**Who needs it**
- Survey and fish-farm operators who run their own underwater vehicles and pay for their repairs. They photograph hulls, nets and piles at close range, to measure them from picture pairs.
- Product: a small tethered underwater robot (ROV) with a stereo camera pair.

**Use**
- Sea water to 100 m, IP68; strong sun on deck; -5 to 40 °C.
- Moves ahead, sideways, up and down, and turns, each independently.
- At least 1 m/s ahead, with 100 m of tether streaming.
- Two hours' normal use at a mean of 120 W.
- With the drives off it lies level within 5° and rises by itself.
- Lens axes parallel, at least 130 mm apart; both frames taken together.

**Must fit**
- Carrying case, 800 x 400 x 300 mm inside. At most 16 kg in air.
- Operators' reels: 7.6 mm two-wire tether, data only.
- Operators' chargers: 14.8 V lithium packs.
- Customer tools: up to 1.2 kg weighed in water, on four M4 bolts at 72 x 48 mm under the middle.

**Handling and repair**
- Hauled by the tether with 280 N, astern or upward.
- The pack is changed between dives without opening the electronics; a hand pull of 120 N must do no harm.
- Owners replace propellers, thrusters and cameras with hand tools.

**Business**
- 600 vehicles a year.
- Price to the operator about 6,500 euros, without reel and console.
- The maker is a small marine-equipment workshop. The budget pays for at most eight expensive tools, and two fitters do all the assembly.

# The design

**What the sea asks**

At 100 m the pressure is 1025 x 9.81 x 100 = 1.0 MPa. The vehicle must also displace its own mass, so every heavy piece costs foam. For speed I take the full front, 0.338 x 0.24 m, at a drag coefficient of 1: 42 N at 1 m/s. The streaming tether adds about 12 N of skin friction, so I need 54 N ahead.

**Six thrusters, four of them at 45°**

Three thrusters would be cheapest, but they can't sidestep along a net. Two lengthwise and two crosswise would, but a crosswise duct, 97 mm across, wants the middle of the vehicle, where the housings lie. So four level thrusters stand in the corners at 45°, and their streams pass through windows in the side plates. Two upright ones give heave.

In each level direction two thrusters run in their better sense. Ahead, the rear pair alone gives 2 x 53 x cos 45° = 75 N. Pitch has no drive, so level trim must come from weight low down and lift high up.

**Two housings, one above the other**

The pack must come out without opening the electronics, so each has its own housing. End to end they take 336 + 328 mm, and the 175 mm camera housings ahead make 839 mm, which is too long for the case. Stacked, the heavy battery lies at the bottom, where it also helps to right the vehicle.

Both tubes are acrylic, of stock size with 6.35 mm walls. The larger, 114.3 mm outside, would buckle at 2 x 3000/(1 - 0.37²) x (6.35/108)³ = 1.4 MPa even without help from its ends. Metal would go deeper, but 100 m doesn't need it and the price speaks against it. Aluminium flanges with two radial O-rings close each tube, held by a cord threaded into a groove. The large front caps are dished for lift; they keep 5 and 3.5 mm, at about 97 MPa in each.

**Two small windows instead of one wide one**

One housing for both cameras needs an opening of some 160 mm. For the same stress its window would be 28 mm thick. Two aluminium housings with 37 mm openings need only 6.4 mm of acrylic, at 11 MPa. They stand 150 mm apart on one laser-cut plate. Dowels through the saddles set yaw, roll and spacing, so a housing returns to its place after repair. One pulse triggers both cameras.

**A frame that weighs nothing in water**

The side plates and panels are 12.7 mm HDPE, routed, which floats slightly. The same panels in 5 mm aluminium would weigh about 1.7 kg in water and ask for 1.9 L more foam. M5 screws run into stainless slot nuts, not into the plastic, so joints can be reopened; dowels locate the panels.

Four PVC foam floats stand on the upper panels under fairings. The foam crushes at 2.2 MPa, over twice the pressure at depth. Eight stainless plates hang in four pairs under the bottom panel and weigh 0.15 kg each in the sea. Two come off, from opposite corners, for each 0.3 kg of payload, whose bolts lie in their middle. Single weights of 0.3 kg would add 4 to 5° of tilt with one or three of them off, up to 6° in all. Only the lower plate of a pair is tapped, so the upper one comes off first and the same screw holds the other.

**The thruster, made 3,600 times a year**

The propeller is 76 mm across with 95 mm pitch. At 3,500 rpm I estimate 53 N for 0.43 N m. The direct-drive motor gives 24 A x 0.02 = 0.48 N m rated, and 0.6 N m at the controller's 30 A. A gearbox would bring a seal and oil. This motor runs flooded, with its stator potted and its magnets coated.

Two plastic sleeves carry the shaft. Thrust ahead bears on one flange, on a ring 11 mm across and 5.6 inside: 53/70 = 0.75 MPa. At 1.5 m/s that is hard work for plastic, so water must cool it, and the sleeves are cheap wear parts.

Machining the ducts and propellers would need no moulds but far too much labour for the price. They are moulded in UV-stabilised polycarbonate, which stays tough in the cold. Duct, inlet ring, base, nose cone and two hands of propeller take six moulds. One symmetrical fairing fits all four places and takes the seventh. The duct is hollow and floods, so it has even walls and nothing to crush. Starboard propellers are right-handed and port ones left-handed, so their torques cancel except in yaw.

**Hauling by the tether**

The tether takes a turn and a half round a 42 mm acetal thimble. At a friction of 0.2 that leaves 280 x e^(-0.2 x 9.4) = 43 N for the clamp on top. A bent aluminium bracket and a milled bar lead the pull into both rear panels. The bar is the most stressed piece, at an estimated 110 MPa against a yield of 240, still to be tested.

**Power, cables and stopping**

A bought 18 Ah pack holds 14.8 x 18 = 266 Wh. Its plus lead passes a 125 A fuse inside the battery housing, so the leads in the sea are protected. Four thrusters at their rating draw 96 A, within the pack's 100 A; all six at peak draw 180 A, which it bears for 10 s.

Controllers, computer, regulator and two-wire modem are mounted on one acetal tray, which comes out with the rear flange. Fourteen of the rear cap's 18 ports are used. The cables of the cameras and of the front and upright thrusters run through slots in the cradles, clear of the propellers. A rotary switch on the cap opens the master switch and stops all drives.

**Building and opening it**

Thrusters are built first, then each pair of upper panels with its cradle, thrusters, floats and fairings. These and the bottom panel go between the side plates. The battery tube and upright thrusters follow. The tray is wired in the open on the frame before its tube slides on from ahead. The tether, fixed in the rear cap from the start, is wound on its thimble near the end, and the camera rack comes last. Then follow a vacuum test and trimming in a tank.

To change the pack, the owner opens the vent, draws the cord, pries off the front end and pulls the pack by its loop. The plug parts in the open, ahead of the tube.

**Check against the brief**

- Case: met. The vehicle is 338 mm wide, 240 high and about 650 long over its hard parts, or under 710 with the slack tether loop.
- Mass: met by estimate. The rated figure is 12.7 kg; with all cables I estimate nearer 14 kg.
- 100 m and IP68: calculated with margin, to be pressure-tested. Sun and -5 to 40 °C: to be tested.
- Independent movement: met by layout. Speed: to be tested; 75 N stands against 54 N, but thrust falls as the vehicle gains way.
- Two hours: not shown. 266/120 = 2.2 h holds for a new, warm pack; its capacity when cold and aged has to be got from its maker, and a larger pack fitted if that is under 240 Wh. Pack voltage: met, 14.8 V.
- Level and rising: to be tested. I expect 1° and only 0.5 N of lift, so each vehicle needs trimming, and the lift that foam and tubes lose by shrinking at 100 m has to be worked out. A payload in the middle adds no tilt, since the two plates that come off for it lie 103 mm either side of the middle: 0.15 x 103 - 0.15 x 103 = 0.
- Stereo: 150 mm, met; common trigger, met; parallelism to be measured.
- Payload: met, 1.2 kg in steps of 0.3 kg, on the given bolts.
- Tether: 7.6 mm and two-wire data, met; 280 N to be tested.
- Pack change without opening the electronics: met. The 120 N pull: to be tested.
- Hand-tool repair: met for propellers, which are held by screws; not shown for thrusters and cameras. But one screw of each duct is hidden by the panel that carries it, so even a propeller change means unbolting the thruster. A level thruster's screws lie under a float, and a new thruster's or camera's cable means opening the electronics and fitting plugs to its bare end, for which a kind that needs only hand tools has to be chosen.
- Tools: seven moulds, met. Volume: not shown. It asks over one vehicle a working day of each fitter, so the assembly hours have to be added up before the first batch tests them.
- Price: not costed, which must be done before release. Shared moulds, acrylic tubes and routed panels serve it.

Two fire risks can't stay, and guarding against them is missed so far. The six drives have no branch fuses behind the main one, which lets 125 A into a lead meant for 30 A; each controller's plus lead needs its own fuse, and the tray needs room for six. The plus blocks end 5 mm behind the controllers, and a holder like the regulator's is 28 mm long, so the tray and its leads have to be laid out anew. The battery housing has no leak probe, so sea water could reach the pack unnoticed; it needs one, wired through spare ports. Those of the rear cap lie close ahead of the thimble, where a gland 16 mm high leaves a cable hardly any room to turn, so the ports have to be shared out anew.

Some weak spots stay open, and the operators have yet to be asked about the first three. Changing the main fuse means drawing the battery housing's rear end. There is no anode, so the vehicle must be rinsed after each dive. A leak in the electronics housing only raises an alarm, so that the pilot can still drive up. Sleeve life is unproven: at full thrust the flange bears 0.75 x 1.5 = 1.1 MPa m/s, several times acetal's usual dry limit. Its maker must confirm that for running in water, or a wider thrust ring must be drawn.

The model below still lacks the drive fuses and the battery's probe, and can't be released without them.

design.py (build123d, millimetres) builds the pieces and their assembly, and ends with product, the parts list, where each made piece names the folder of its shop programs. Its other words: bodies: what moves as one, the first standing still; joins: how the copies of a body hold; joints: a tree, each at 0 in the pose drawn; cables: drawn only; order: each copy with the way it comes from, and how far; show: about six seconds of the product at work; yearly: how many are made in a year; spec: the ratings, loads, sizes and flows of such a product; drives: what moves each axis; tools: tool points with their payload; balances: it walks, flies, swims or balances. Part 1 of 4:

FILE: design.py
"""Six-thruster observation ROV with a stereo camera rack. x forward, y to port, z up."""

import math
from functools import cache
from types import SimpleNamespace as Sizes

from build123d import *


CLEAR = {2: 2.4, 2.5: 2.9, 3: 3.4, 4: 4.5, 5: 5.5}  # clearance holes
PITCH = {2: 0.4, 2.5: 0.45, 3: 0.5, 4: 0.7, 5: 0.8, 10: 1.5}
LEAD_IN = 0.5
BLIND_M4, BLIND_M3 = 11, 10  # depths of tapped holes
DRAFT, SEAT_DRAFT, SHUT_DRAFT = 1, 0.6, 3  # of the mouldings: on walls, in seats, and where the mould's halves shut on each other
MOULD_PLAY = 0.15

# ---- Frame
SHEET = 12.7
FRAME_WIDTH = 338
SIDE_INNER = FRAME_WIDTH / 2 - SHEET
EDGE_R = 3
BOTTOM_Z, DECK_Z = 10, 159  # the side plates' screw rows
DECK_UNDER, DECK_TOP = DECK_Z - SHEET / 2, DECK_Z + SHEET / 2
BOTTOM_SCREW_X = 101
DECK_SCREW_X = (91, 176)
SLOT_NUT, NUT_SLOT, NUT_INSET = (12, 9, 4), (12.4, 4.4), 8  # the nut stands on its pocket's floor, in line with the screw
NUT_RELIEF, NUT_RELIEF_SPANS, NUT_DEPTH = 3, (11.4, 4), (SHEET + SLOT_NUT[1]) / 2
FRAME_SCREW, FRAME_HOLE_DEPTH = 20, 16
PANEL_DOWEL = Sizes(d=4, length=12, press=3.9, sunk=8, slip=4.1, depth=5)  # pressed into the panels' edges, loose in the side plates
BOTTOM_DOWEL_X, DECK_DOWEL_X = 116, (107, 160)
FRAME_SEAT, PAD_SEAT = (9, 5.2), (6.2, 2)  # counterbores in the side plates' outer faces, as wide as the heads need
WASHER = (12, 4.3, 1)  # ISO 7093 M4
# corners of outlines are (x, y, radius)
SIDE_OUTLINE = [(-141, 0, 28), (138, 0, 28), (220, 58, 24), (220, 135, 200), (197, 224, 24), (0, 245, 1300), (-210, 228, 26), (-237, 160, 170), (-237, 62, 24)]
SIDE_WINDOWS = [
    [(-119, 19, 20), (127, 19, 14), (174, 52, 14), (160, 100, 150), (127, 152, 9), (-139, 152, 9), (-170, 105, 150), (-186, 53, 14), (-147, 28, 60)],
    [(-218, 71, 8), (-202, 71, 8), (-160, 148, 8), (-218, 143, 13)],
    [(185, 79, 7), (201, 79, 7), (196, 139, 16), (144, 148, 8)],
    [(-199, 198, 8), (-127, 201, 8), (-128, 219, 8), (-200, 216, 8)],
    [(-85, 199, 9), (0, 203, 900), (86, 199, 9), (87, 219, 9), (0, 224, 900), (-86, 219, 9)],
    [(139, 185, 9), (181, 182, 11), (182, 211, 14), (123, 218, 7), (123, 205, 9)],
]
SIDE_SPARE_HOLES = [(x, BOTTOM_Z) for x in (-134, -50, 0, 50, 134)] + [(s * x, z) for s in (-1, 1) for x, z in ((99, 224), (48, 229), (64, 174))] + [(-217, 148), (197, 145)]
SIDE_TOP_HOLES = [(x, 229) for x in (-10, 0, 10)]
SIDE_SPARE_PADS = [(-119, 179), (119, 179)]
LAMP_PIVOTS = [((173, 215), -38, 0), ((182, 65), -66, 6)]  # hole, and the angles that its adjusting slot spans
LAMP_SLOT_R = 18
BOTTOM_HALF = [(128, SIDE_INNER, 0), (127, 105, 150), (114, 45, 80), (114, -45, 80), (127, -105, 150), (128, -SIDE_INNER, 0)]
BOTTOM_BAY = [(83, SIDE_INNER + 1, 0), (87, 128, 30), (77, 78, 120), (54, 34, 16)]
BALLAST_PLAN = [(48, 4, 5), (108, 4, 5), (108, 46, 80), (121, 116, 5), (91, 116, 5), (83, 76, 120), (58, 28, 6), (48, 28, 5)]  # eight plates in four pairs, each plate 0.15 kg in the sea
BALLAST_X, BALLAST_Y = 94.5, 60  # their screws
BALLAST_T, BALLAST_PLAY, BALLAST_POCKET = 4.76, 0.3, 6  # of one plate; two lie on each other under the bottom panel
BALLAST_Z = BOTTOM_Z - SHEET / 2 + BALLAST_POCKET
BALLAST_SPARE_SPANS = (206, 252)
PAYLOAD_SPANS = (72, 48)  # four M4 bolts for a payload, in the middle of the weights that it replaces
DECK_X, DECK_INNER, DECK_CORNER = (44, 214), 58, 22
SCOOP_R = 57  # round the upright thrusters

# ---- Fairings and floats
FAIRING_Y, FAIRING_HALF = 107.3, 48.5
FAIRING_X = (44, 213.5)
FAIRING_CROWN = [(40, 70.5), (120, 68), (220, 59)]
FAIRING_SCOOP, SCOOP_LEAN = (40, 17, 38), 1.5  # round the upright thruster: middle, depth and half width of an ellipse, which runs out in an arch
FAIRING_SIDE_LEAN, FAIRING_END_LEAN = 6, 13
FAIRING_R, FAIRING_END_R = 22, 6
FAIRING_WALL = 1.8
GATE_PAD = (14, 1, 1.5)  # an upright land at the foot of one side
FAIRING_BOSSES = [(50.5, 43), (203, 36)]  # either side of the middle; each runs up its corner until the leaning wall takes it in
BOSS_D, BOSS_H, BOSS_TIE, PILOT_D, PILOT_DEPTH = 5.6, 45, 40, 2.5, 14
VENT_X, VENT_Y, VENT_SLOT, VENT_PITCH, VENT_COUNT, VENT_HOLE = 76, 12.5, (16, 1.2), 2.3, 6, 4
SEAM_W, SEAM_DEPTH, END_FACE_HALF = 0.8, 0.3, 37
CROWN_SEAM = [(65, 21.5), (183.5, 22), (200, 24), (214, 28.5)]  # in plan: along the crown, and down the round end
SHOULDER_SEAMS = [(43.5, [(182, 45), CROWN_SEAM[1]]), (49, [(61, 44.5), CROWN_SEAM[0]])]  # from that height up to it
CORNER_SEAMS = [((182, 43.5), (208, 46.5)), ((182.8, 52), (208, 47.5)), ((52, 49), (61, 49))]  # seen from the side; these lie across the mould's pull, so each is a ledge
FLOAT_PLAY, FLOAT_SCOOP_R, FLOAT_END, FLOAT_NOTCH, FLOAT_NOTCH_H = 0.4, 65, 54.5, 10, 33  # the float fills its fairing, and clears the bosses
FLOAT_FOOT, FLOAT_FOOT_H = [(50, 44.5, 4), (207.5, 44.5, 20)], 12.4
FLOAT_RECESS, FLOAT_RECESSES = 3.5, [((78, 33), (11, 36)), ((160, 19), (36, 24)), ((203, 0), (34, 54))]  # over the screw heads on the deck: middle, size

# ---- Thruster: z runs from nose to tail, 0 at the duct's mouth; the pad faces +x
DUCT_L, DUCT_R, THROAT_R = 45, 48.5, 39
LIP_Z, JOINT_Z, WAIST_Z = 2, 14, 35.5  # the foil is hollow and floods; the inlet ring closes it, on its outer and on its inner wall
LIP_SEAT_R, LIP_LAND, JOINT_R = 46, 1, (39.4, 41.7)
GATE_RELIEF = (1, 4.5, 2.8)  # in the outer wall, for what is left of the base's gate
DUCT_HOLLOW = Sizes(knee=(45.8, 13), belly=(45.1, 27), outer=(43.4, 39), inner=(42.2, 39), vent=2, vent_at=(17, 36))  # its air leaves beside the pad
RIM = Sizes(bore=42.6, r=46, width=3, neck=45.2, edge=0.6)  # the bead round the outlet
PAD_X, PAD_Z, PAD_SPAN, PAD_R, PAD_TONGUE = 50, 28, 19, 14, 13
PAD_FOOT = [(4, JOINT_Z), (10.5, 18, 8), (13.5, 25, 12), (PAD_R, DUCT_L)]  # under it the foil is filled
PAD_CROSS, PAD_FLOOR = (24, 3.8), 41.5  # and cored out between the inserts
INSERT_D, INSERT_L, INSERT_HOLE = 4, 5.7, 7  # melted in
HUB_R, NOSE_Z, BASE_Z, TAIL_Z, TIP_Z = 20, -45, -15, 34, 68
CONE_WALL, CONE_VENT = 2.5, 2
FOOT_X, FOOT_Z, FOOT_W = (34, LIP_SEAT_R - MOULD_PLAY), (2.5, 11.5), 8
DUCT_SCREW_Z, DUCT_SCREW_L, DUCT_SCREW_SINK, DUCT_SCREW_HOLE, DUCT_PILOT = 7, 9.5, 0.3, 3.2, 10
ARM_Z, ARM_NOSE = -11, 2  # each arm is thickest on a line from there on the hub to its foot
ARM = [(HUB_R - 2, 9, 4.2), (FOOT_X[0] + 3, 4.5, 4.2)]  # radius, chord behind that line, thickness
VANE = [(HUB_R - 5, 13, 7), (HUB_R + 3, 7.5, 3.2), (THROAT_R + 4.5, 7.5, 3.2)]  # the same, from the waist: each vane blends into the tail cone
CONE_SEAM = (19.6, 41, 0.3)  # radius, place, step
BASE_WEB, BASE_BOSS_R, NOSE_BOSS = 2.5, 7.8, 7.2
NOSE_SCREW_Y, NOSE_SCREW_Z, NOSE_NOTCH = 14, -20.5, 6.2
LEAD_X, LEAD_HOLE = 12, 6.5  # where the motor's cable leaves
STEM_D, STEM_FLANGE_D, STEM_FLANGE_T, STEM_END, STEM_SHOULDER_D = 10.95, 34.5, 4, 22, 13.5
BUSH = Sizes(bore=5, od=7, length=5, flange=11, t=1)
STATOR = Sizes(od=29, bore=11, stack=(3, 20), coils=(1, 22), teeth=9)
ROTOR = Sizes(od=36, bore=33.4, z=(2, 27), magnet_bore=30, magnets=12)
END_PLAY = 0.15
BELL_Z = (STEM_END + BUSH.t + END_PLAY, 24.5, ROTOR.z[1], 30)  # boss, spigot, shoulder, back
SHAFT_D, SHAFT_PRESS_D, SHAFT_END = 4.96, 5.03, -23  # running fit, press fit
SHAFT_HEAD, HEAD_SEAT = (5.9, 1), 6.2  # takes the thrust astern off the press fit
COLLAR_D, COLLAR_L, SET_SCREW = 12, 6, 4
COLLAR_Z = BASE_Z - BUSH.t - END_PLAY
SHAFT_FLAT, SHAFT_FLAT_L = 2, 4  # from the axis, and long
PROP_R, PROP_Z, PROP_PITCH, PROP_WALL, PROP_SCREW_R = 38, 23, 95, 2.5, 9
PROP_HUB = Sizes(r=20.3, z=1, pad=0.1)  # a slight pad under each blade takes the draft the other way
BLADE, BLADE_EDGE = [(16, 23, 4.2), (21, 24, 3.8), (26, 27, 3.1), (33, 28, 2.2), (41, 17, 1.4)], 0.8  # radius, chord, thickness
TOE = 45
FRONT_THRUSTER, REAR_THRUSTER = (133, 110), (147, 107)  # middle of the duct's mouth
LEVEL_Z = DECK_UNDER - PAD_X
UPRIGHT_Y, UPRIGHT_ROW = SIDE_INNER - PAD_X, 184

MAIN = Sizes(od=114.3, bore=101.6, length=300, piston=103.95, piston_l=19.1, lip=7.9, inner=88, cap=10, circle=108, screw=3, clock=30, tab=28,
             cord=3, grooves=(7.5, 13), groove_w=3.5, section=2.62, face_d=94.9, mounts=4, mount_circle=94, relief=96, dish=5)
POWER = Sizes(od=88.9, bore=76.2, length=300, piston=79.95, piston_l=19.1, lip=7.9, inner=62, cap=6, circle=82.6, screw=3, clock=30, tab=22,
              cord=3, grooves=(7.5, 13), groove_w=3.5, section=2.62, face_d=69.5, mounts=4, mount_circle=68.6, relief=72, dish=2.5)
POD = Sizes(od=58, bore=50, length=150, piston=50.95, piston_l=15.5, lip=6, inner=37, cap=6.4, circle=50.8, screw=2, clock=0, tab=12,
            cord=2.5, grooves=(6.8, 10.8), groove_w=2.4, section=1.78, face_d=41, mounts=2, mount_circle=43, relief=45)
TAB_H, TAB_ROOT_R = 2.8, 3.5
SEAT_PLAY, SEAT_EXTRA = 0.15, 1
SQUEEZE = 0.21
MOUTH_PLAY, RAMP, TUBE_EDGE = 0.2, 25, 0.4  # a free O-ring passes the cord's groove and slot by this much, and is squeezed on a ramp behind them
CORD_D, CORD_GROOVE = 2.6, 2.8
CORD_SLOT, CORD_SLOT_ANGLE = (17, 3.4), 48
MOUNT_DEPTH = 7
RELIEF_LANDS = (4, 5.5)  # for buoyancy, each flange's bore is turned out between these, and each large front cap is dished inside
POD_RELIEF = Sizes(bore=55, end=56, land=8)  # so is each camera tube, but for a land under each dowel
POD_COUNTERBORE = (4.2, 2)
KEY = Sizes(d=2, length=6, press=1.98, sunk=4, hole=4.5, r=28.4, slot=2.05, depth=2.3)  # a pin in the camera flange's tab clocks it in the tube
PORT_D, PLAIN_PORT_D = 10, 10.2  # M10 x 1.5 penetrator ports; only the tether's is plain, with a nut inside
PORT_THREAD, VENT_THREAD, TETHER_THREAD = 12, 8, 16
GLAND_H, GLAND_THROAT = 16, 5.8
TETHER_SEAL = Sizes(bore=11, section=1, groove=1.3, depth=0.8)  # under the tether penetrator's head
THRUSTER_CABLE_D, CAMERA_CABLE_D, ESC_LEAD_D, FEED_D = 5.5, 4, 2.8, 2.4
POWER_CABLE_D, POWER_CORE_D = 7.5, 5.5  # subsea cable of 10 mm2: over its jacket, and over its insulation
MAIN_PORT_RINGS = ((36.5, 12, 15), (19, 6, 30))  # radius, count, first angle
THRUSTER_PORTS, POWER_LEAD_PORTS, CAMERA_PORTS = (2, 15, 3, 7, 4, 6), (12, 17), (5, 14)  # by their numbers round the rings
TETHER_PORT, SENSOR_PORT, VENT_PORT, STOP_PORT, BLANK_PORTS = 13, 0, 11, 1, (8, 9, 10, 16)
POWER_PORT_R, POD_PORT_R = 21, 11
MAIN_Z = 177
LINER, LINER_SQUEEZE = 1, 0.15  # rubber
POWER_CLAMP = Sizes(bore=POWER.od + 2 * (LINER - LINER_SQUEEZE), width=38.1, foot=POWER.od / 2 + LINER + 4, flat=30, knee=30, wall=4, ear=65, ear_t=6, ear_root=6.5, ear_screw=59.5, gap=1,
                    foot_screw=24, rows=(-12, 12), corner=0, edge=0)
POWER_X, POWER_Z = 42, BOTTOM_Z + SHEET / 2 + POWER_CLAMP.foot
PACK_D, PACK_L = 74, 146
PACK_LOOP = Sizes(span=44, height=18, width=20, t=1.5)  # a finger draws the pack out ahead by it
SPACER, PAD_RING = (73, 2, 106.5), (73, 62, 6.35)  # a thin pad on the front flange holds the pack against a rigid tube, in which its leads lie coiled
FUSE_PLATE, PLATE_SEAT, PLATE_LEAD_HOLE = (75, 4.76), (6.6, 2), 8  # it ends within the machined mouth of the tube
PLUG = Sizes(at=20, plan=(12.5, 25), height=24, nose=12, wall=1.2, poles=11)  # its socket is set in the rear face of the pack
FUSE = Sizes(at=8, plan=(22, 54), base=9, lid=(18, 40), studs=30, screws=47, height=20)  # holder for a MIDI fuse, ISO 8820-5 SF30
CRADLE_X, CRADLE_T, CRADLE_EDGE = 78, 12.7, 1
CRADLE_SCREW_Y = (68, 86)
CRADLE_OUTLINE = [(94, DECK_UNDER - MAIN_Z, 0), (94, -42, 6), (58, -70, 10)]
CRADLE_SLOT, CRADLE_MOUTH = ((63, -53), 22, 8, 32), 5  # cable way: middle, length, width, slope; 17 of metal stay inside it
CRADLE_LINER, CLAMP_LINER = (MAIN.od / 2, 36, CRADLE_T - 2 * CRADLE_EDGE), (POWER.od / 2 - LINER_SQUEEZE, 170, POWER_CLAMP.width - 2)  # radius, angle, width
CLIP_W, CLIP_T, CLIP_FLOOR = 9.525, 6.35, -61  # the clips stay on the cradles; a yoke on each end cap is screwed to their ends
CLIP_Y = MAIN.circle / 2 * math.sin(math.radians(MAIN.clock))
CLIP_FACE = MAIN.length / 2 + MAIN.lip + MAIN.cap
CLIP_EYE = -MAIN.circle / 2 * math.cos(math.radians(MAIN.clock))
YOKE_T, YOKE_HALF = 3.42, [(32, -62.5, 4), (32, -42, 4), (22, -42, 3), (16, -52, 4)]
TETHER_D, TETHER_X, TETHER_SCREW_X = 7.6, 214, 205  # it is anchored by a turn and a half round a thimble, behind the rear panels
THIMBLE = Sizes(barrel=42, width=21, rim=55, cheek=3, screw_r=12, screw=35, lay=12.5)  # the barrel bends the tether at over three diameters
TETHER_BRACKET = Sizes(t=4.76, bend=6, width=32, face=48, end=135, notch=8)
TETHER_CLAMP = Sizes(length=24, height=6, screws=11, screw=20)  # it seats on the thimble's rims, and pinches both turns
TETHER_BAR = Sizes(t=9.53, front=-2, back=-15, nose=13, pad=(12, 54), edge=2, screw=(-8, 68))  # it leads the pull into both rear panels; x from the thimble's axis
TETHER_BAR_HALF = [(TETHER_BAR.back, 100, 30), (-1, TETHER_BRACKET.end, 4), (TETHER_BAR.nose, TETHER_BRACKET.end, 4), (TETHER_BAR.nose, 81, 4), (TETHER_BAR.front, 66, 10)]
LEAD_CLAMP = Sizes(plan=(10.5, 34), leads=19, squeeze=0.5, screw=20)  # it holds both battery leads to the bar, out of the propellers' reach

# ---- Camera rack
POD_X, POD_Y, POD_Z = 318, 75, 174
POD_CLAMP = Sizes(bore=POD.od, width=12.7, foot=36, flat=15.5, knee=16, wall=3.5, ear=42.5, ear_t=4.5, gap=1.4, foot_screw=10, rows=(0,),
                  ear_screw=38, corner=2, edge=1, ear_root=3.3)  # the ears' roots take the cutter's radius
POD_CLAMP_X = (271, 361)
POD_DOWEL = Sizes(d=3, length=14, press=2.97, slip=3.1, depth=2, sunk=1.6)  # through each saddle, into the rack and the tube: they set yaw, roll and spacing
EAR_R, EAR_COUNTERSINK = 3.5, 6.8
RACK_T = 6.35  # the rack's bars are cut as one plate
RACK_Z = POD_Z - POD_CLAMP.foot
RACK_BAR, RACK_BACK = (65, 88), 210  # each side bar runs back under a bracket's riser
RACK_HALF = [(372, 80), (377, 80), (377, 119), (352, 119), (352, RACK_BAR[1]), (284, RACK_BAR[1]), (284, 119), (260, 119), (260, RACK_BAR[1]),
             (RACK_BACK, RACK_BAR[1]), (RACK_BACK, RACK_BAR[0]), (256, RACK_BAR[0])]
RACK_WINDOW = (277, 347, RACK_BAR[0])
UPPER_TREAD, RISER, LOWER_TREAD = (186, 228), (224, 230), 245  # a bracket's Z, along x
TREAD_END, RISER_END, BAR_PLAY = 156, 123, 0.3  # and along y
BRACKET_PAD_R, FAIRING_ACCESS = 5, 7  # of the pad behind the riser, and holes for the heads of the fairing's screws
BRACKET_DECK_SCREWS = [(193, 88), (193, 126), (204, 107)]
BRACKET_RACK_SCREWS = [(x, sum(RACK_BAR) / 2) for x in (215, 225)]
LENS_D, LENS_REACH = 14, 19.5  # M12 lens: its barrel, and from the camera's back
MASK = Sizes(d=36.4, bore=13.8, t=2, back=3)  # stretched over the lens, so far behind the window
CARRIER_D, CARRIER_T, CAMERA_SCREW, CARRIER_LEAD = 49, 3.18, 10, 8

# ---- Electronics tray: x as the vehicle's, y upward from the housing's axis
TRAY_T, RING_T, ROD_L = 6.35, 4.76, 40
RING_OD, RING_ID, RING_SPINE, RING_SPOKE = 99.2, 86, 12, 6  # they pass the smallest bore that cast tube comes in
RING_X = MAIN.piston_l - MAIN.length / 2 + ROD_L
TRAY_X = (RING_X + RING_T, 120)
TRAY_EDGE = [(TRAY_X[0], 42, 0), (-81, 42, 2), (-78, 48, 2), (-33, 48, 2), (-30, 43, 2), (-10, 43, 2), (-7, 48, 2), (0, 48, 2), (9, 41, 4), (46, 41, 4), (53, 48, 2),
             (78, 48, 2), (87, 41, 4), (TRAY_X[1], 41, 0)]
TRAY_SLOTS = [((24, 35), 22), ((55, 38), 14), ((100, 35), 22)]
TRAY_UPRIGHT_SLOT, TRAY_SLOT_W = ((-65.5, 30), 20), 5
TRAY_WAY = ((6, 0), 40, 8)  # cable way through the tray
RING_SCREW_Z = 20
BLOCK, BLOCK_AT, BLOCK_HOLE, BLOCK_PITCH = (12, 71, 4), ((-76, 0), (-56, -7)), 32, 9  # minus, plus
POLES, POLE_W, POLE_H, BLOCK_H = 6, 7.2, 18, 21.4
TUNNEL_D, TUNNEL_H = 5.8, 14  # wire ends in crimped ferrules go in from the side, and a screw clamps each
ESC, ESC_X, ESC_Z, TIE_X = (32, 17, 6), -29, (30, 0, -30), -34
ESC_PHASE, ESC_CAPACITOR = Sizes(d=4, length=8, neck=3, pitch=5.5), (4.6, 9)
TIE_W, TIE_T, TIE_SLOT = 2.5, 1, (7, 3.4)
PCB_T, PCB_CORNER = 1.6, 3
PI, PI_AT, PI_HOLES, PI_POSTS = (85, 56), (74.5, -3), (58, 49), (6, 12)  # Raspberry Pi 4 and its HAT; PI_AT is the middle of the holes
HAT = (65, 56)
HEAT_SINK = Sizes(at=(10.5, 4.5), plan=(29, 47), z=(3.6, 9.4), fins=8, pitch=5)  # between the two boards
HAT_PLUGS = {"throttle": (-26, 0), "depth": (-16, 22.5), "compass": (-4, 22.5), "leak": (6.5, 22.5), "current": (16.5, 22.5), "supply": (27, 3), "trigger": (-18.3, 15.8)}
REGULATOR_PLUGS = {"in": (-21, 0), "out": (21.5, 0), "modem": (11, -12)}
REGULATOR, REGULATOR_AT, REGULATOR_HOLES = (52, 32), (42, -18), (45, 25)
MODEM, MODEM_AT, MODEM_HOLE = (44, 34, 12), (95, -12), 18
MASTER, MASTER_AT, MASTER_HOLE, MASTER_STUDS = (60, 28, 12), (44, 20), 26, (-17, 14)  # solid-state main switch; its two M5 studs' place and span
FEED_FUSE, FEED_FUSE_AT, FEED_FUSE_HOLE = (28, 10, 10), (-15, -15), 11  # for the regulator, beside the plus block
COMPASS, COMPASS_HOLE = (18, 22), 7  # ahead of the front ring, as far from the power wiring as the tube allows
PROBE, PROBE_X, PROBE_Z = (16, 10, 4.4), -20, 43

UP, DOWN = (Align.CENTER, Align.CENTER, Align.MIN), (Align.CENTER, Align.CENTER, Align.MAX)


def polar(radius, angle):
    return radius * math.cos(math.radians(angle)), radius * math.sin(math.radians(angle))


def mirrored(half, axis="x"):
    """A whole outline from its half; the other half lies at -x or -y."""
    return half + [(-x, y, *r) if axis == "x" else (x, -y, *r) for x, y, *r in reversed(half)]


def outline(corners):
    """A face through corners (x, y, radius)."""
    spans = []
    for before, (x, y, *radius), after in zip(corners[-1:] + corners[:-1], corners, corners[1:] + corners[:1]):
        corner, r = Vector(x, y), sum(radius)
        a, b = ((Vector(*p[:2]) - corner).normalized() for p in (before, after))
        half = math.radians(a.get_angle(b)) / 2
        spans.append((corner + a * (r / math.tan(half)), corner + (a + b).normalized() * (r / math.sin(half) - r), corner + b * (r / math.tan(half))) if r else (corner,))
    edges = []
    for span, following in zip(spans, spans[1:] + spans[:1]):
        edges += [Edge.make_three_point_arc(*span)] if len(span) > 1 else []
        edges.append(Edge.make_line(span[-1], following[0]))
    face = Face(Wire(edges))
    return face if face.normal_at().Z > 0 else -face


def turned(profile):
    """The section (radius, z) of a round piece, ready to revolve about z."""
    return Plane.XZ * outline(profile)


def lean(height, angle=DRAFT):
    return height * math.tan(math.radians(angle))


def core_pin(d, depth):
    """The room of a drafted hole, d across half way down; its mouth lies at z = 0."""
    with BuildPart() as pin:
        Cone(d / 2 - lean(depth / 2, SEAT_DRAFT), d / 2 + lean(depth / 2, SEAT_DRAFT), depth, align=DOWN)
    return pin.part


def pad_holes(x, y, angle=0):
    return [(x + dx, y + dy) for dx, dy in (polar(PAD_SPAN / 2, angle + 90 * k) for k in range(4))]


def grid(x, y, spans):
    return [(x + sx * spans[0] / 2, y + sy * spans[1] / 2) for sx in (-1, 1) for sy in (-1, 1)]


def pad_under_deck(mouth):
    dx, dy = polar(PAD_Z, -TOE)
    return pad_holes(mouth[0] + dx, mouth[1] + dy, TOE)


UPRIGHT_PAD = pad_holes(0, UPRIGHT_ROW)
SIDE_SCREWS = [(s * BOTTOM_SCREW_X, BOTTOM_Z) for s in (1, -1)] + [(s * x, DECK_Z) for s in (1, -1) for x in DECK_SCREW_X]
SIDE_SMALL_HOLES = UPRIGHT_PAD + [(s * PAD_SPAN / 2, UPRIGHT_ROW + 7) for s in (-1, 1)] + [p for pad in SIDE_SPARE_PADS for p in pad_holes(*pad)] + [p for p, *_ in LAMP_PIVOTS]
SIDE_HOLES = [(CLEAR[5], 7, SIDE_SCREWS + SIDE_SPARE_HOLES), (CLEAR[4], 5.5, SIDE_TOP_HOLES), (CLEAR[3], 4.4, SIDE_SMALL_HOLES)]  # size, chamfer, places
SIDE_SEATS = [(*FRAME_SEAT, SIDE_SCREWS), (*PAD_SEAT, UPRIGHT_PAD)]  # size, depth, places
SIDE_DOWELS = [(s * BOTTOM_DOWEL_X, BOTTOM_Z) for s in (1, -1)] + [(s * x, DECK_Z) for s in (1, -1) for x in DECK_DOWEL_X]
BOTTOM_NUTS = grid(0, 0, (2 * BOTTOM_SCREW_X, 2 * (SIDE_INNER - NUT_INSET)))
FAIRING_SCREWS = [(x, s * y) for x, y in FAIRING_BOSSES for s in (-1, 1)]
BALLAST_PLACES = [Rot(0, 0, turn) * Rot(flip, 0, 0) for turn in (0, 180) for flip in (0, 180)]  # one shape, either way up
BALLAST_SCREWS = grid(0, 0, (2 * BALLAST_X, 2 * BALLAST_Y))
BALLAST_HOLES = BALLAST_SCREWS + grid(0, 0, BALLAST_SPARE_SPANS)
POWER_FOOT_SCREWS = [(x, s * POWER_CLAMP.foot_screw) for x in POWER_CLAMP.rows for s in (-1, 1)]
POD_FOOT_SCREWS = [(x, side * POD_Y + s * POD_CLAMP.foot_screw) for side in (-1, 1) for x in POD_CLAMP_X for s in (-1, 1)]
PAYLOAD_HOLES = grid(0, 0, PAYLOAD_SPANS)
TETHER_SCREWS = [(TETHER_SCREW_X, FAIRING_Y + y) for y in (-20, 0, 20)]
BRACKET_BAR_HOLES = [(TETHER_X - x, y) for x, y in TETHER_SCREWS] + [TETHER_BAR.screw]
THIMBLE_SCREWS = [polar(THIMBLE.screw_r, angle) for angle in (30, 150, 270)]
YOKE_HOLES = [(s * CLIP_Y, z) for z in (CLIP_EYE, CLIP_FLOOR + CLIP_T / 2) for s in (-1, 1)]
MAIN_PORTS = [polar(r, first + 360 / count * k) for r, count, first in MAIN_PORT_RINGS for k in range(count)]
POWER_PORTS = [polar(POWER_PORT_R, 45 + 90 * k) for k in range(4)]
POD_PORTS = [(side * POD_PORT_R, 0) for side in (-1, 1)]  # the cable's lies inboard, and the vent's outboard
FUSE_SCREWS = [(FUSE.at, s * FUSE.screws / 2) for s in (-1, 1)]
POD_DOWELS = [(x, side * POD_Y) for side in (-1, 1) for x in POD_CLAMP_X]
BLOCK_BOLTS = [(x, z + s * BLOCK_HOLE) for x, z in BLOCK_AT for s in (-1, 1)]
PI_POST_AT, REGULATOR_POST_AT = grid(*PI_AT, PI_HOLES), grid(*REGULATOR_AT, REGULATOR_HOLES)
UNIT_SCREWS = [(x + s * span, z) for (x, z), span in ((MODEM_AT, MODEM_HOLE), (MASTER_AT, MASTER_HOLE), (FEED_FUSE_AT, FEED_FUSE_HOLE)) for s in (-1, 1)]
COMPASS_HOLES = [(0, s * COMPASS_HOLE) for s in (-1, 1)]


# ---------------------------------------------------------------- Frame
def nut_slots(places):
    """Dog-bone pockets for M5 slot nuts, on a panel's upper face."""
    with BuildSketch(Plane.XY.offset(SHEET / 2)) as slots:
        with Locations(*places):
            Rectangle(*NUT_SLOT)
            with GridLocations(*NUT_RELIEF_SPANS, 2, 2):
                Circle(NUT_RELIEF / 2)
    return slots.sketch


def edge_places(xs, sides):
    return [Plane((x, side * SIDE_INNER, 0), z_dir=(0, side, 0)) for side in sides for x in xs]


def free_rims(panel):
    """The edges of a panel's two faces, less those that butt against a side plate."""
    rims = panel.edges().filter_by(Plane.XY)
    return [e for e in rims if not all(abs(abs(v.Y) - SIDE_INNER) < 0.01 for v in e.vertices())]


def side_plate(outer):
    """The screws' heads are sunk in its outer face, which looks toward +z or -z."""
    with BuildPart() as plate:
        with BuildSketch():
            add(outline(SIDE_OUTLINE))
            add([outline(window) for window in SIDE_WINDOWS], mode=Mode.SUBTRACT)
        extrude(amount=SHEET / 2, both=True)
        fillet(plate.edges().filter_by(Plane.XY), EDGE_R)
        with BuildSketch():
            for pivot, start, end in LAMP_PIVOTS:
                SlotArc(Edge.make_circle(LAMP_SLOT_R, Plane((*pivot, 0)), start, end), CLEAR[4])
        extrude(amount=SHEET, both=True, mode=Mode.SUBTRACT)
        for side in (1, -1):
            for d, mouth, holes in SIDE_HOLES:
                with Locations(*[Plane((x, y, side * SHEET / 2), z_dir=(0, 0, side)) for x, y in holes]):
                    CounterSinkHole(d / 2, mouth / 2, SHEET, 90)
        for d, depth, holes in SIDE_SEATS:
            with Locations(*[Plane((x, y, outer * SHEET / 2), z_dir=(0, 0, outer)) for x, y in holes]):
                Cylinder(d / 2, depth, align=DOWN, mode=Mode.SUBTRACT)
        with Locations(*[Plane((x, y, -outer * SHEET / 2), z_dir=(0, 0, -outer)) for x, y in SIDE_DOWELS]):
            CounterSinkHole(PANEL_DOWEL.slip / 2, PANEL_DOWEL.slip / 2 + LEAD_IN, PANEL_DOWEL.depth, 90)
    return plate.part


def make_side_plate_starboard():
    return side_plate(1)


def make_side_plate_port():
    return side_plate(-1)


def make_bottom_panel():
    with BuildPart() as panel:
        with BuildSketch():
            add(outline(mirrored(BOTTOM_HALF)))
            bay = outline(mirrored(BOTTOM_BAY))
            add([bay, bay.rotate(Axis.Z, 180)], mode=Mode.SUBTRACT)
        extrude(amount=SHEET / 2, both=True)
        fillet(free_rims(panel), EDGE_R)
        extrude(nut_slots(BOTTOM_NUTS), amount=-NUT_DEPTH, mode=Mode.SUBTRACT)
        with Locations(*POWER_FOOT_SCREWS, *PAYLOAD_HOLES):
            Hole(CLEAR[4] / 2)
        with BuildSketch(Plane.XY.offset(-SHEET / 2)):
            add(outline(BALLAST_PLAN))
            offset(amount=BALLAST_PLAY)
            mirror(about=Plane.XZ)
            mirror(about=Plane.YZ)
        extrude(amount=BALLAST_POCKET, mode=Mode.SUBTRACT)
        with Locations(*BALLAST_HOLES):
            Hole(CLEAR[3] / 2)
        with Locations(*edge_places((-BOTTOM_SCREW_X, BOTTOM_SCREW_X), (-1, 1))):
            Cylinder(CLEAR[5] / 2, FRAME_HOLE_DEPTH, align=DOWN, mode=Mode.SUBTRACT)
        with Locations(*edge_places((-BOTTOM_DOWEL_X, BOTTOM_DOWEL_X), (-1, 1))):
            Cylinder(PANEL_DOWEL.press / 2, PANEL_DOWEL.sunk, align=DOWN, mode=Mode.SUBTRACT)
    return panel.part


def deck_holes(mouth, more):
    """Clearance holes of a centre panel, by screw size."""
    return {3: pad_under_deck(mouth) + [(x, FAIRING_Y + y) for x, y in FAIRING_SCREWS], 4: [(CRADLE_X, y) for y in CRADLE_SCREW_Y] + more}


def centre_panel(holes, hand):
    """It lies toward +x, and by its hand toward +y or -y."""
    with BuildPart() as panel:
        with BuildSketch() as plan:
            add(outline([(DECK_X[0], DECK_INNER, 6), (DECK_X[1], DECK_INNER, DECK_CORNER), (DECK_X[1], SIDE_INNER, DECK_CORNER), (DECK_X[0], SIDE_INNER, 6)]))
            with Locations((0, UPRIGHT_Y)):
                Circle(SCOOP_R, mode=Mode.SUBTRACT)
            fillet([v for v in plan.vertices() if abs(math.hypot(v.X, v.Y - UPRIGHT_Y) - SCOOP_R) < 0.01], 4)
        extrude(amount=SHEET / 2, both=True)
        fillet(panel.edges().filter_by(Plane.XY), 1)
        extrude(nut_slots([(x, SIDE_INNER - NUT_INSET) for x in DECK_SCREW_X]), amount=-NUT_DEPTH, mode=Mode.SUBTRACT)
        for size, places in holes.items():
            with Locations(*places):
                Hole(CLEAR[size] / 2)
        with Locations(*edge_places(DECK_SCREW_X, [1])):
            Cylinder(CLEAR[5] / 2, FRAME_HOLE_DEPTH, align=DOWN, mode=Mode.SUBTRACT)
        with Locations(*edge_places(DECK_DOWEL_X, [1])):
            Cylinder(PANEL_DOWEL.press / 2, PANEL_DOWEL.sunk, align=DOWN, mode=Mode.SUBTRACT)
        if hand < 0:
            mirror(about=Plane.XZ, mode=Mode.REPLACE)
    return panel.part


def make_front_panel_starboard():
    return centre_panel(deck_holes(FRONT_THRUSTER, BRACKET_DECK_SCREWS), -1)


def make_front_panel_port():
    return centre_panel(deck_holes(FRONT_THRUSTER, BRACKET_DECK_SCREWS), 1)


def make_rear_panel_starboard():
    return centre_panel(deck_holes(REAR_THRUSTER, TETHER_SCREWS), 1)


def make_rear_panel_port():
    return centre_panel(deck_holes(REAR_THRUSTER, TETHER_SCREWS), -1)


def ballast_plate(hole):
    """It is drawn about the middle of the bottom panel."""
    with BuildPart() as weight:
        extrude(outline(BALLAST_PLAN), amount=BALLAST_T / 2, both=True)
        with Locations((BALLAST_X, BALLAST_Y)):
            Hole(hole / 2)
    return weight.part


def make_ballast_upper():
    return ballast_plate(CLEAR[3])  # it comes off first


def make_ballast_lower():
    return ballast_plate(3)  # M3


THIMBLE_L, THIMBLE_HEIGHT = THIMBLE.width + 2 * THIMBLE.cheek, MAIN_Z - DECK_UNDER
TETHER_BRACKET_TOP = THIMBLE_HEIGHT + THIMBLE.screw_r + 4
TETHER_NOTCH = (TETHER_X - FAIRING_BOSSES[1][0], FAIRING_Y - FAIRING_BOSSES[1][1])  # round a fairing's screw


def make_tether_bracket():
    """Its foot's top, z = 0, lies under the panel; x = 0 is the thimble's axis."""
    b, top = TETHER_BRACKET, TETHER_BRACKET_TOP
    with BuildPart() as bracket:
        extrude(Plane.YZ * outline([(b.face, top), (b.face, -b.t, b.bend + b.t), (b.end, -b.t), (b.end, 0), (b.face + b.t, 0, b.bend), (b.face + b.t, top)]), amount=b.width / 2, both=True)
        fillet(bracket.edges().filter_by(Axis.Y).group_by(Axis.Z)[-1] + bracket.edges().filter_by(Axis.Z).group_by(Axis.Y)[-1], b.bend)
        with BuildSketch():
            SlotCenterPoint((b.width, TETHER_NOTCH[1]), TETHER_NOTCH, b.notch)
        extrude(amount=-b.t, mode=Mode.SUBTRACT)
        with Locations(*BRACKET_BAR_HOLES):
            Hole(CLEAR[4] / 2)
        with Locations(*[Plane((x, b.face + b.t, THIMBLE_HEIGHT + z), z_dir=(0, 1, 0)) for x, z in THIMBLE_SCREWS]):
            Hole(4 / 2, b.t + 1)  # M4
    return bracket.part


BAR_HOLES = BRACKET_BAR_HOLES + [(TETHER_X - x, -y) for x, y in TETHER_SCREWS]
BAR_MIDDLE = -TETHER_BRACKET.t - TETHER_BAR.t / 2


def tether_bar_pad():
    """To starboard it stands in for the bracket's foot."""
    wide, long = TETHER_BAR.pad
    with BuildSketch() as pad:
        with Locations((TETHER_BAR.nose - wide / 2, long / 2 - TETHER_BRACKET.end)):
            RectangleRounded(wide, long, 4)
    return pad.sketch


def make_tether_bar():
    """It lies under the bracket's foot, and has the bracket's origin."""
    b, top = TETHER_BAR, -TETHER_BRACKET.t
    with BuildPart() as bar:
        extrude(Pos(0, 0, top) * outline(mirrored(TETHER_BAR_HALF, "y")), amount=-b.t)
        section = outline([(b.back, top, b.edge), (b.back, top - b.t), (b.nose, top - b.t), (b.nose, top)])  # round where the tether may lie on it
        extrude(Plane.XZ * section, amount=TETHER_BRACKET.end, both=True, mode=Mode.INTERSECT)
        extrude(tether_bar_pad(), amount=top)
        with Locations(*BAR_HOLES):
            Hole(4 / 2)  # M4
        with Locations(Plane((b.front, 0, BAR_MIDDLE), z_dir=(1, 0, 0))):
            Hole(CLEAR[3] / 2)
    return bar.part


LEAD_SEAT = POWER_CABLE_D / 2 - LEAD_CLAMP.squeeze  # from the bar to the middle of a seat


def make_lead_clamp():
    """It seats on the bar at x = 0, and the leads run along z."""
    c = LEAD_CLAMP
    with BuildPart() as clamp:
        with BuildSketch() as plan:
            add(outline(mirrored([(0, c.plan[1] / 2), (c.plan[0], c.plan[1] / 2, 4)], "y")))
            with GridLocations(0, c.leads, 1, 2):
                SlotCenterToCenter(2 * LEAD_SEAT, POWER_CABLE_D, mode=Mode.SUBTRACT)
        extrude(amount=TETHER_BAR.t / 2, both=True)
        with Locations(Plane.YZ):
            Hole(3 / 2)  # M3
    return clamp.part


def make_tether_thimble():
    """It stands on the bracket at z = 0, with +y upward."""
    t, r, rim = THIMBLE, THIMBLE.barrel / 2, THIMBLE.rim / 2
    with BuildPart() as thimble:
        revolve(turned([(0, 0), (rim, 0), (rim, t.cheek), (r, t.cheek), (r, t.cheek + t.width), (rim, t.cheek + t.width), (rim, THIMBLE_L), (0, THIMBLE_L)]), Axis.Z)
        chamfer(thimble.edges().sort_by(Axis.Z)[-1], LEAD_IN)
        with Locations(*THIMBLE_SCREWS):
            Hole(CLEAR[4] / 2)
        with Locations(*[Plane((side * TETHER_CLAMP.screws / 2, r, THIMBLE_L / 2), z_dir=(0, 1, 0)) for side in (-1, 1)]):
            Cylinder(3 / 2, BLIND_M3 + 1, align=DOWN, mode=Mode.SUBTRACT)
    return thimble.part


def make_tether_clamp():
    """The thimble's axis is z."""
    c, rim = TETHER_CLAMP, THIMBLE.rim / 2
    with BuildPart() as clamp:
        with BuildSketch() as section:
            add(outline(mirrored([(c.length / 2, rim - c.height), (c.length / 2, rim + c.height)])))
            Circle(rim, mode=Mode.SUBTRACT)
            fillet(section.vertices(), 2)  # so that no edge bites the tether
        extrude(amount=THIMBLE_L / 2, both=True)
        with Locations(*[Plane((side * c.screws / 2, 0, 0), z_dir=(0, 1, 0)) for side in (-1, 1)]):
            Hole(CLEAR[3] / 2)
    return clamp.part


# ---------------------------------------------------------------- Fairings and floats
@cache
def fairing_form(inset):
    """The fairing's outside before it is scooped, or with inset a form that lies so far inside it."""
    side, end, high = math.radians(FAIRING_SIDE_LEAN), math.radians(FAIRING_END_LEAN), 90
    half, x0, x1 = FAIRING_HALF - inset / math.cos(side), FAIRING_X[0] + inset / math.cos(end), FAIRING_X[1] - inset / math.cos(end)
    crown = Edge.make_three_point_arc(*FAIRING_CROWN)
    with BuildPart() as form:
        with BuildSketch(Plane.XZ):
            add(outline([(x0, 0), (x1, 0), (x1 - math.tan(end) * high, high), (x0 + math.tan(end) * high, high)]))
            with Locations(crown.arc_center):
                Circle(crown.radius - inset, mode=Mode.INTERSECT)
        extrude(amount=half + 1, both=True)
        extrude(Plane.YZ * outline(mirrored([(half, 0), (half - math.tan(side) * high, high)])), amount=x1 + 1, mode=Mode.INTERSECT)
        fillet([e for e in form.edges() if e.center().Z > 1 and e.center().X > 80], FAIRING_R - inset)
        fillet([e for e in form.faces().sort_by(Axis.X)[0].edges() if e.center().Z > 1], FAIRING_END_R - inset)
    return form.part


@cache
def fairing_body(inset):
    """The fairing's outside, or with inset its inside."""
    x, depth, half = FAIRING_SCOOP
    with BuildPart() as body:
        add(fairing_form(inset))
        with BuildSketch(Plane.XY.offset(-1)):
            with Locations((x, 0)):
                Ellipse(depth + inset, half + inset)
        extrude(amount=90, dir=(lean(1, SCOOP_LEAN), 0, 1), mode=Mode.SUBTRACT)
    return body.part


def corner_bosses(width):
    """The screw bosses in plan: those beside the scoop fill their corners."""
    (x, y), r = FAIRING_BOSSES[0], width / 2
    with BuildSketch() as plan:
        add(outline([(x + r, y - r, r), (x + r, y + 10), (x - 10, y + 10), (x - 10, y - r)]))
        mirror(about=Plane.XZ)
    return plan.sketch


def end_bosses(width):
    """Those at the round end are tied to the wall."""
    (x, y), (dx, dy) = FAIRING_BOSSES[1], polar(5, BOSS_TIE)
    with BuildSketch() as plan:
        for side in (-1, 1):
            SlotCenterPoint((x + dx, side * (y + dy)), (x, side * y), width)
    return plan.sketch


def corner_ledge(start, end):
    """The room over a ledge, whose back rises upright until it runs out in the leaning skin."""
    (x0, z0), (x1, z1), high = start, end, 4
    seat = Plane((x0, 0, z0), x_dir=(x1 - x0, 0, z1 - z0), z_dir=(z0 - z1, 0, x1 - x0))
    with BuildPart() as ledge:
        extrude(Plane.XZ * outline([start, end, (x1, z1 + high), (x0, z0 + high)]), amount=FAIRING_HALF + 1, both=True)
        extrude(fairing_form(0.9 * SEAM_DEPTH).intersect(seat).faces(), amount=2 * high, dir=(0, 0, 1), mode=Mode.SUBTRACT)
    return ledge.part


def fairing_seams():
    """Fine grooves in the skin, where the crown, the shoulders and the corners meet."""
    high = 90
    with BuildPart() as seams:
        add([corner_ledge(*seam) for seam in CORNER_SEAMS])
        extrude(outline(mirrored([(FAIRING_X[0], END_FACE_HALF), (CROWN_SEAM[0][0], END_FACE_HALF), *CROWN_SEAM], "y")), amount=high, mode=Mode.SUBTRACT)
        for foot, line in [(0, CROWN_SEAM), *SHOULDER_SEAMS]:
            with BuildSketch(Plane.XY.offset(foot)):
                for start, end in zip(line, line[1:]):
                    SlotCenterPoint((Vector(start) + Vector(end)) / 2, end, SEAM_W)
                mirror(about=Plane.XZ)
            extrude(amount=high, dir=(0, 0, 1))
        add(fairing_form(SEAM_DEPTH), mode=Mode.SUBTRACT)
    return seams.part


def make_fairing():
    with BuildPart() as fairing:
        for bosses in (corner_bosses(BOSS_D), end_bosses(BOSS_D)):
            extrude(bosses, amount=BOSS_H, dir=(0, 0, 1), taper=-SEAT_DRAFT)
        add(fairing_body(FAIRING_WALL / 2), mode=Mode.INTERSECT)
        add(fairing_body(0) - fairing_body(FAIRING_WALL))
        add(fairing_seams(), mode=Mode.SUBTRACT)
        with Locations((sum(FAIRING_X) / 2, FAIRING_HALF)):
            Box(*GATE_PAD, align=(Align.CENTER, Align.MAX, Align.MIN))
        with Locations(*[Plane((x, y, 0), z_dir=(0, 0, -1)) for x, y in FAIRING_SCREWS]):
            add(core_pin(PILOT_D, PILOT_DEPTH), mode=Mode.SUBTRACT)
        with BuildSketch(Plane.XY.offset(FAIRING_CROWN[0][1])):
            with Locations((VENT_X, -VENT_Y), (VENT_X, VENT_Y)):
                with GridLocations(0, VENT_PITCH, 1, VENT_COUNT):
                    SlotOverall(*VENT_SLOT)
            with Locations((VENT_X, 0)):
                Circle(VENT_HOLE / 2)
        extrude(amount=-5, mode=Mode.SUBTRACT)
    return fairing.part


def float_recesses():
    with BuildSketch() as recesses:
        for (x, y), size in FLOAT_RECESSES:
            with Locations(*{(x, -y), (x, y)}):
                RectangleRounded(*size, FLOAT_NOTCH / 2)
    return recesses.sketch

def make_float():
    with BuildPart() as block:
        add(fairing_form(FAIRING_WALL + FLOAT_PLAY))
        split(bisect_by=Plane.XY.offset(FLOAT_FOOT_H))
        extrude(outline(mirrored(FLOAT_FOOT, "y")), amount=FLOAT_FOOT_H)
        extrude(end_bosses(FLOAT_NOTCH), amount=FLOAT_NOTCH_H, mode=Mode.SUBTRACT)
        split(bisect_by=Plane.YZ.offset(FLOAT_END))
        Hole(FLOAT_SCOOP_R)
        extrude(float_recesses(), amount=FLOAT_RECESS, mode=Mode.SUBTRACT)
    return block.part


# ---------------------------------------------------------------- Thruster
def ogive(radius, base, tip, slope=SHUT_DRAFT):
    """The section of a pointed cone, ready to revolve."""
    with BuildSketch(Plane.XZ) as section:
        with BuildLine():
            TangentArc((radius, base), (0.6, tip), tangent=(-lean(1, slope), math.copysign(1, tip - base)))
            Polyline((0.6, tip), (0, tip), (0, base), (radius, base))
        make_face()
    return section.sketch


def strut(radius, z, nose, chord, thickness):
    """The section of a vane or arm at that radius: thickest at z, with a round nose before it and a tapered tail."""
    half, tail = thickness / 2, 0.7 * thickness / 2
    return Plane.YZ.offset(radius) * outline(mirrored([(0.8 * half, z - nose, min(0.8 * half, nose)), (half, z), (tail, z + chord, 0.95 * tail)]))


def duct_screw_x(k):
    return (PAD_X if k == 0 else DUCT_R) - DUCT_SCREW_SINK


DUCT_SCREWS = [Plane((*polar(duct_screw_x(k), 90 * k), DUCT_SCREW_Z), z_dir=(*polar(1, 90 * k), 0)) for k in range(4)]
DUCT_VENTS = [Plane((THROAT_R + 0.5, side * DUCT_HOLLOW.vent_at[0], DUCT_HOLLOW.vent_at[1]), z_dir=(1, 0, 0)) for side in (-1, 1)]


def duct_hollow():
    h = DUCT_HOLLOW
    with BuildPart() as hollow:
        with BuildSketch(Plane.XZ):
            with BuildLine():
                Polyline(h.inner, (JOINT_R[1], JOINT_Z), (0, JOINT_Z), (0, LIP_Z), (LIP_SEAT_R, LIP_Z), h.knee)
                ThreePointArc(h.knee, h.belly, h.outer)
                SagittaArc(h.outer, h.inner, -0.5)
            make_face()
        revolve(axis=Axis.Z)
        with Locations((LIP_SEAT_R, 0, LIP_Z)):
            Box(*GATE_RELIEF, align=UP)
        extrude(Plane.YZ * outline(mirrored(PAD_FOOT)), amount=PAD_X, mode=Mode.SUBTRACT)
    return hollow.part


def make_duct():
    r, (seam_r, seam_z, seam) = RIM, CONE_SEAM
    with BuildPart() as vane:
        loft([strut(radius, WAIST_Z, WAIST_Z - TAIL_Z - 0.2, chord, thickness) for radius, chord, thickness in VANE], ruled=True)
    with BuildPart() as duct:
        with BuildSketch(Plane.XZ):  # the nozzle's foil section
            with BuildLine():
                Polyline((DUCT_R, 12), (DUCT_R, LIP_Z), (JOINT_R[0], LIP_Z), (JOINT_R[0], JOINT_Z), (THROAT_R, WAIST_Z))
                TangentArc((THROAT_R, WAIST_Z), (r.bore, DUCT_L - r.edge), tangent=(lean(1, 12), 1))
                Polyline((r.bore, DUCT_L - r.edge), (r.bore + r.edge, DUCT_L), (r.r - r.edge, DUCT_L), (r.r, DUCT_L - r.edge), (r.r, DUCT_L - r.width), (r.neck, DUCT_L - r.width - 0.8))
                TangentArc((DUCT_R, 12), (r.neck, DUCT_L - r.width - 0.8), tangent=(0, 1))
            make_face()
        revolve(axis=Axis.Z)
        with BuildSketch(Plane.YZ.offset(PAD_X)):  # mounting pad, with a tongue for one of the base's screws
            with Locations((0, PAD_Z)):
                Circle(PAD_R)
            SlotCenterPoint((0, JOINT_Z + 1), (0, LIP_Z + 0.3 + PAD_TONGUE / 2), PAD_TONGUE)
        extrude(amount=PAD_FLOOR - PAD_X + 0.5, taper=-DRAFT)
        revolve(turned([(0, TAIL_Z), (HUB_R, TAIL_Z), (HUB_R, WAIST_Z), (seam_r, seam_z), (0, seam_z)]), Axis.Z)
        revolve(ogive(seam_r - seam, seam_z, TIP_Z, 9), Axis.Z)
        with PolarLocations(0, 4, 45):
            add(vane.part)
        add(duct_hollow(), mode=Mode.SUBTRACT)
        revolve(ogive(HUB_R - CONE_WALL, TAIL_Z, TIP_Z - CONE_WALL - 1, DRAFT), Axis.Z, mode=Mode.SUBTRACT)
        with Locations((0, 0, TIP_Z)):
            Cylinder(CONE_VENT / 2, 8, align=DOWN, mode=Mode.SUBTRACT)
        with Locations(*DUCT_VENTS):
            Cylinder(DUCT_HOLLOW.vent / 2, 10, align=UP, mode=Mode.SUBTRACT)
        with Locations(*DUCT_SCREWS):
            CounterSinkHole(DUCT_SCREW_HOLE / 2, 5.6 / 2, 5, 90)
        with Locations(*[Plane((PAD_X, y, z), z_dir=(1, 0, 0)) for y, z in pad_holes(0, PAD_Z)]):
            Cylinder(INSERT_D / 2, INSERT_HOLE, align=DOWN, mode=Mode.SUBTRACT)
        with BuildSketch(Plane.YZ.offset(PAD_X)):
            with Locations((0, PAD_Z)):
                for angle in (-45, 45):
                    SlotOverall(*PAD_CROSS, rotation=angle)
        extrude(amount=PAD_FLOOR - PAD_X, taper=DRAFT, mode=Mode.SUBTRACT)
    return duct.part


INLET_BACK = [(JOINT_R[1], JOINT_Z), (43, 8.5), (LIP_SEAT_R - 0.15, 4)]


def inlet_notches():
    """For the base's feet, which hold the ring against the duct; they lie on the ring's diagonals."""
    with BuildPart() as notches:
        with BuildSketch(Plane.XY.offset(FOOT_Z[1])):
            with PolarLocations(LIP_SEAT_R - 0.3, 4, 45):
                Rectangle(10, FOOT_W - 2 * lean(FOOT_Z[1] - FOOT_Z[0], SHUT_DRAFT) + 2 * MOULD_PLAY, align=(Align.MAX, Align.CENTER))
        extrude(amount=-FOOT_Z[1] - 1, taper=-SHUT_DRAFT)
    return notches.part


def make_inlet_ring():
    """The duct's bell mouth."""
    with BuildPart() as inlet:
        with BuildSketch(Plane.XZ):
            with BuildLine():
                ThreePointArc((DUCT_R, LIP_Z - LIP_LAND), (DUCT_R - 1.2, 0.1), (DUCT_R - 3, 0.4))
                ThreePointArc((DUCT_R - 3, 0.4), (THROAT_R + 2.1, 6.8), (JOINT_R[0], JOINT_Z))
                Line((JOINT_R[0], JOINT_Z), INLET_BACK[0])
                ThreePointArc(*INLET_BACK)
                Polyline(INLET_BACK[2], (LIP_SEAT_R - 0.05, LIP_Z), (DUCT_R, LIP_Z), (DUCT_R, LIP_Z - LIP_LAND))
            make_face()
        revolve(axis=Axis.Z)
        add(inlet_notches(), mode=Mode.SUBTRACT)
    return inlet.part


def arm_line(radius):
    return ARM_Z + (FOOT_Z[0] - ARM_Z) * (radius - HUB_R) / (FOOT_X[0] - HUB_R)


NOSE_SCREWS = [(0, -NOSE_SCREW_Y), (0, NOSE_SCREW_Y)]


def make_motor_base():
    foot_h, floor, seat = FOOT_Z[1] - FOOT_Z[0], -STEM_FLANGE_T, STEM_FLANGE_D / 2 + MOULD_PLAY
    with BuildPart() as arm:
        with BuildSketch(Plane.XY.offset(FOOT_Z[0])):
            with Locations((FOOT_X[0], 0)):
                Rectangle(20, FOOT_W, align=(Align.MIN, Align.CENTER))
        extrude(amount=foot_h, taper=SHUT_DRAFT)
        with Locations((0, 0, FOOT_Z[0])):  # the foot lies against the duct's outer wall
            Cone(FOOT_X[1], FOOT_X[1] - lean(foot_h), foot_h, align=UP, mode=Mode.INTERSECT)
        chamfer(arm.edges().group_by(Axis.Z)[-1], LEAD_IN)
        loft([strut(radius, arm_line(radius), ARM_NOSE, chord, thickness) for radius, chord, thickness in ARM], ruled=True)
        with Locations(Plane((FOOT_X[1], 0, DUCT_SCREW_Z), z_dir=(1, 0, 0))):
            add(core_pin(PILOT_D, DUCT_PILOT), mode=Mode.SUBTRACT)
    with BuildPart() as base:
        revolve(turned([(0, BASE_Z), (HUB_R - lean(ARM_Z - BASE_Z), BASE_Z), (HUB_R, ARM_Z), (HUB_R - lean(-ARM_Z), 0), (seat + lean(-floor), 0), (seat, floor), (0, floor)]), Axis.Z)
        with PolarLocations(0, 4):
            add(arm.part)
        with BuildSketch(Plane.XY.offset(BASE_Z)) as hollow:  # cored out round the bosses for the bearing tube and the two screws
            Circle(HUB_R - CONE_WALL)
            Circle(BASE_BOSS_R, mode=Mode.SUBTRACT)
            for _, y in NOSE_SCREWS:
                SlotCenterPoint((0, y + math.copysign(4, y)), (0, y), NOSE_BOSS, mode=Mode.SUBTRACT)
            fillet([v for v in hollow.vertices() if abs(math.hypot(v.X, v.Y) - HUB_R + CONE_WALL) < 0.01 and abs(v.Y) > 1], 1.2)
        extrude(amount=floor - BASE_WEB - BASE_Z, taper=DRAFT, mode=Mode.SUBTRACT)
        with Locations((0, 0, BASE_Z)):
            Cone(STEM_D / 2 + MOULD_PLAY + lean(floor - BASE_Z, SEAT_DRAFT), STEM_D / 2 + MOULD_PLAY, floor - BASE_Z, align=UP, mode=Mode.SUBTRACT)
        with Locations(*[Plane((x, y, BASE_Z), z_dir=(0, 0, -1)) for x, y in NOSE_SCREWS]):
            add(core_pin(CLEAR[3], floor - BASE_Z), mode=Mode.SUBTRACT)
        with Locations((LEAD_X, 0)):
            Hole(LEAD_HOLE / 2)
    return base.part


def nose_slot():
    """For the cable; it also drains the cone."""
    half, long = LEAD_HOLE / 2, 18
    with BuildPart() as slot:
        with BuildSketch(Plane.XY.offset(BASE_Z)):
            with Locations((LEAD_X - half - lean(long, SHUT_DRAFT), 0)):
                Rectangle(HUB_R, LEAD_HOLE + 2 * lean(long, SHUT_DRAFT), align=(Align.MIN, Align.CENTER))
        extrude(amount=-long, taper=SHUT_DRAFT)
        fillet(slot.edges().filter_by(Axis.X).group_by(Axis.Z)[0], half - 0.25)
    return slot.part


def nose_hollow(wall):
    """The cone's inside for that wall, less the two screw bosses."""
    with BuildPart() as hollow:
        revolve(ogive(HUB_R - wall, BASE_Z, NOSE_Z + 1.4 * wall), Axis.Z)
        with BuildSketch(Plane.XY.offset(BASE_Z)):
            for _, y in NOSE_SCREWS:
                SlotCenterPoint((0, y + math.copysign(4, y)), (0, y), NOSE_NOTCH + 1.3 * wall)
        extrude(amount=NOSE_Z - BASE_Z, taper=-DRAFT, mode=Mode.SUBTRACT)
    return hollow.part


def make_nose_cone():
    with BuildPart() as nose:
        revolve(ogive(HUB_R, BASE_Z, NOSE_Z), Axis.Z)
        add(nose_hollow(CONE_WALL), mode=Mode.SUBTRACT)
        with Locations(*[Plane((x, y, NOSE_SCREW_Z), z_dir=(0, 0, -1)) for x, y in NOSE_SCREWS]):
            add(core_pin(CLEAR[3], BASE_Z - NOSE_SCREW_Z), mode=Mode.SUBTRACT)
        with BuildSketch(Plane.XY.offset(NOSE_SCREW_Z)):  # notches for the screws' heads
            for _, y in NOSE_SCREWS:
                SlotCenterPoint((0, y + math.copysign(4, y)), (0, y), NOSE_NOTCH)
        extrude(amount=NOSE_Z - NOSE_SCREW_Z, taper=-DRAFT, mode=Mode.SUBTRACT)
        add(nose_slot(), mode=Mode.SUBTRACT)
    return nose.part


def blade_chord(radius, chord, hand):
    """From the middle of a blade's section to one edge: across, and along the axis."""
    y, z = polar(chord / 2, math.degrees(math.atan(PROP_PITCH / (2 * math.pi * radius))))
    return Vector(y, hand * z)


@cache
def propeller_blade(hand):
    middle, edge = Vector(0, PROP_Z), Vector(0, BLADE_EDGE / 2)
    with BuildPart() as blade:
        for radius, chord, thickness in BLADE:
            half = blade_chord(radius, chord, hand)
            bulge = Vector(-half.Y, half.X).normalized() * (thickness / 2)
            with BuildSketch(Plane.YZ.offset(radius)):
                with BuildLine():
                    for side in (1, -1):
                        ThreePointArc(middle + (edge - half) * side, middle + bulge * side, middle + (edge + half) * side)
                        Line(middle + (edge + half) * side, middle + (half - edge) * side)
                make_face()
        loft()
        Cylinder(PROP_R, DUCT_L, align=UP, mode=Mode.INTERSECT)
    return blade.part


@cache
def blade_lee(hand):
    """All that lies under a blade, toward the nose, and a little wider."""
    with BuildPart() as lee:
        for radius, chord, _ in BLADE:
            half = blade_chord(radius, chord + 2, hand)
            edges = [(-half.X, PROP_Z - half.Y), (half.X, PROP_Z + half.Y)]
            with BuildSketch(Plane.YZ.offset(radius)):
                add(outline([*edges, *[(y + math.copysign(lean(z, SHUT_DRAFT), y), 0) for y, z in edges[::-1]]]))
        loft()
    return lee.part


PROP_HUB_L = BELL_Z[3] + PROP_WALL - PROP_HUB.z
BLADES = [Rot(0, 0, 60 + 120 * k) for k in range(3)]


def propeller_hub(taper, more=0):
    r = PROP_HUB.r + more
    with BuildPart() as hub:
        with Locations((0, 0, PROP_HUB.z)):
            Cone(r, r - lean(PROP_HUB_L, taper), PROP_HUB_L, align=UP)
    return hub.part


def propeller_bore():
    """It slips over the rotor; two holes take the screws, and two flush the motor."""
    seat = ROTOR.od / 2 + MOULD_PLAY
    with BuildPart() as bore:
        Cone(seat + lean(BELL_Z[3]), seat, BELL_Z[3], align=UP)
        with PolarLocations(PROP_SCREW_R, 4):
            Cylinder(CLEAR[3] / 2, BELL_Z[3] + PROP_WALL, align=UP)
    return bore.part


def propeller(hand):
    with BuildPart() as screw:
        with Locations(*BLADES):
            add(blade_lee(hand))
        add(propeller_hub(-DRAFT, PROP_HUB.pad), mode=Mode.INTERSECT)
        add(propeller_hub(DRAFT))
        with Locations(*BLADES):
            add(propeller_blade(hand))
        add(propeller_bore(), mode=Mode.SUBTRACT)
    return screw.part


def make_propeller_right():
    return propeller(1)


def make_propeller_left():
    return propeller(-1)
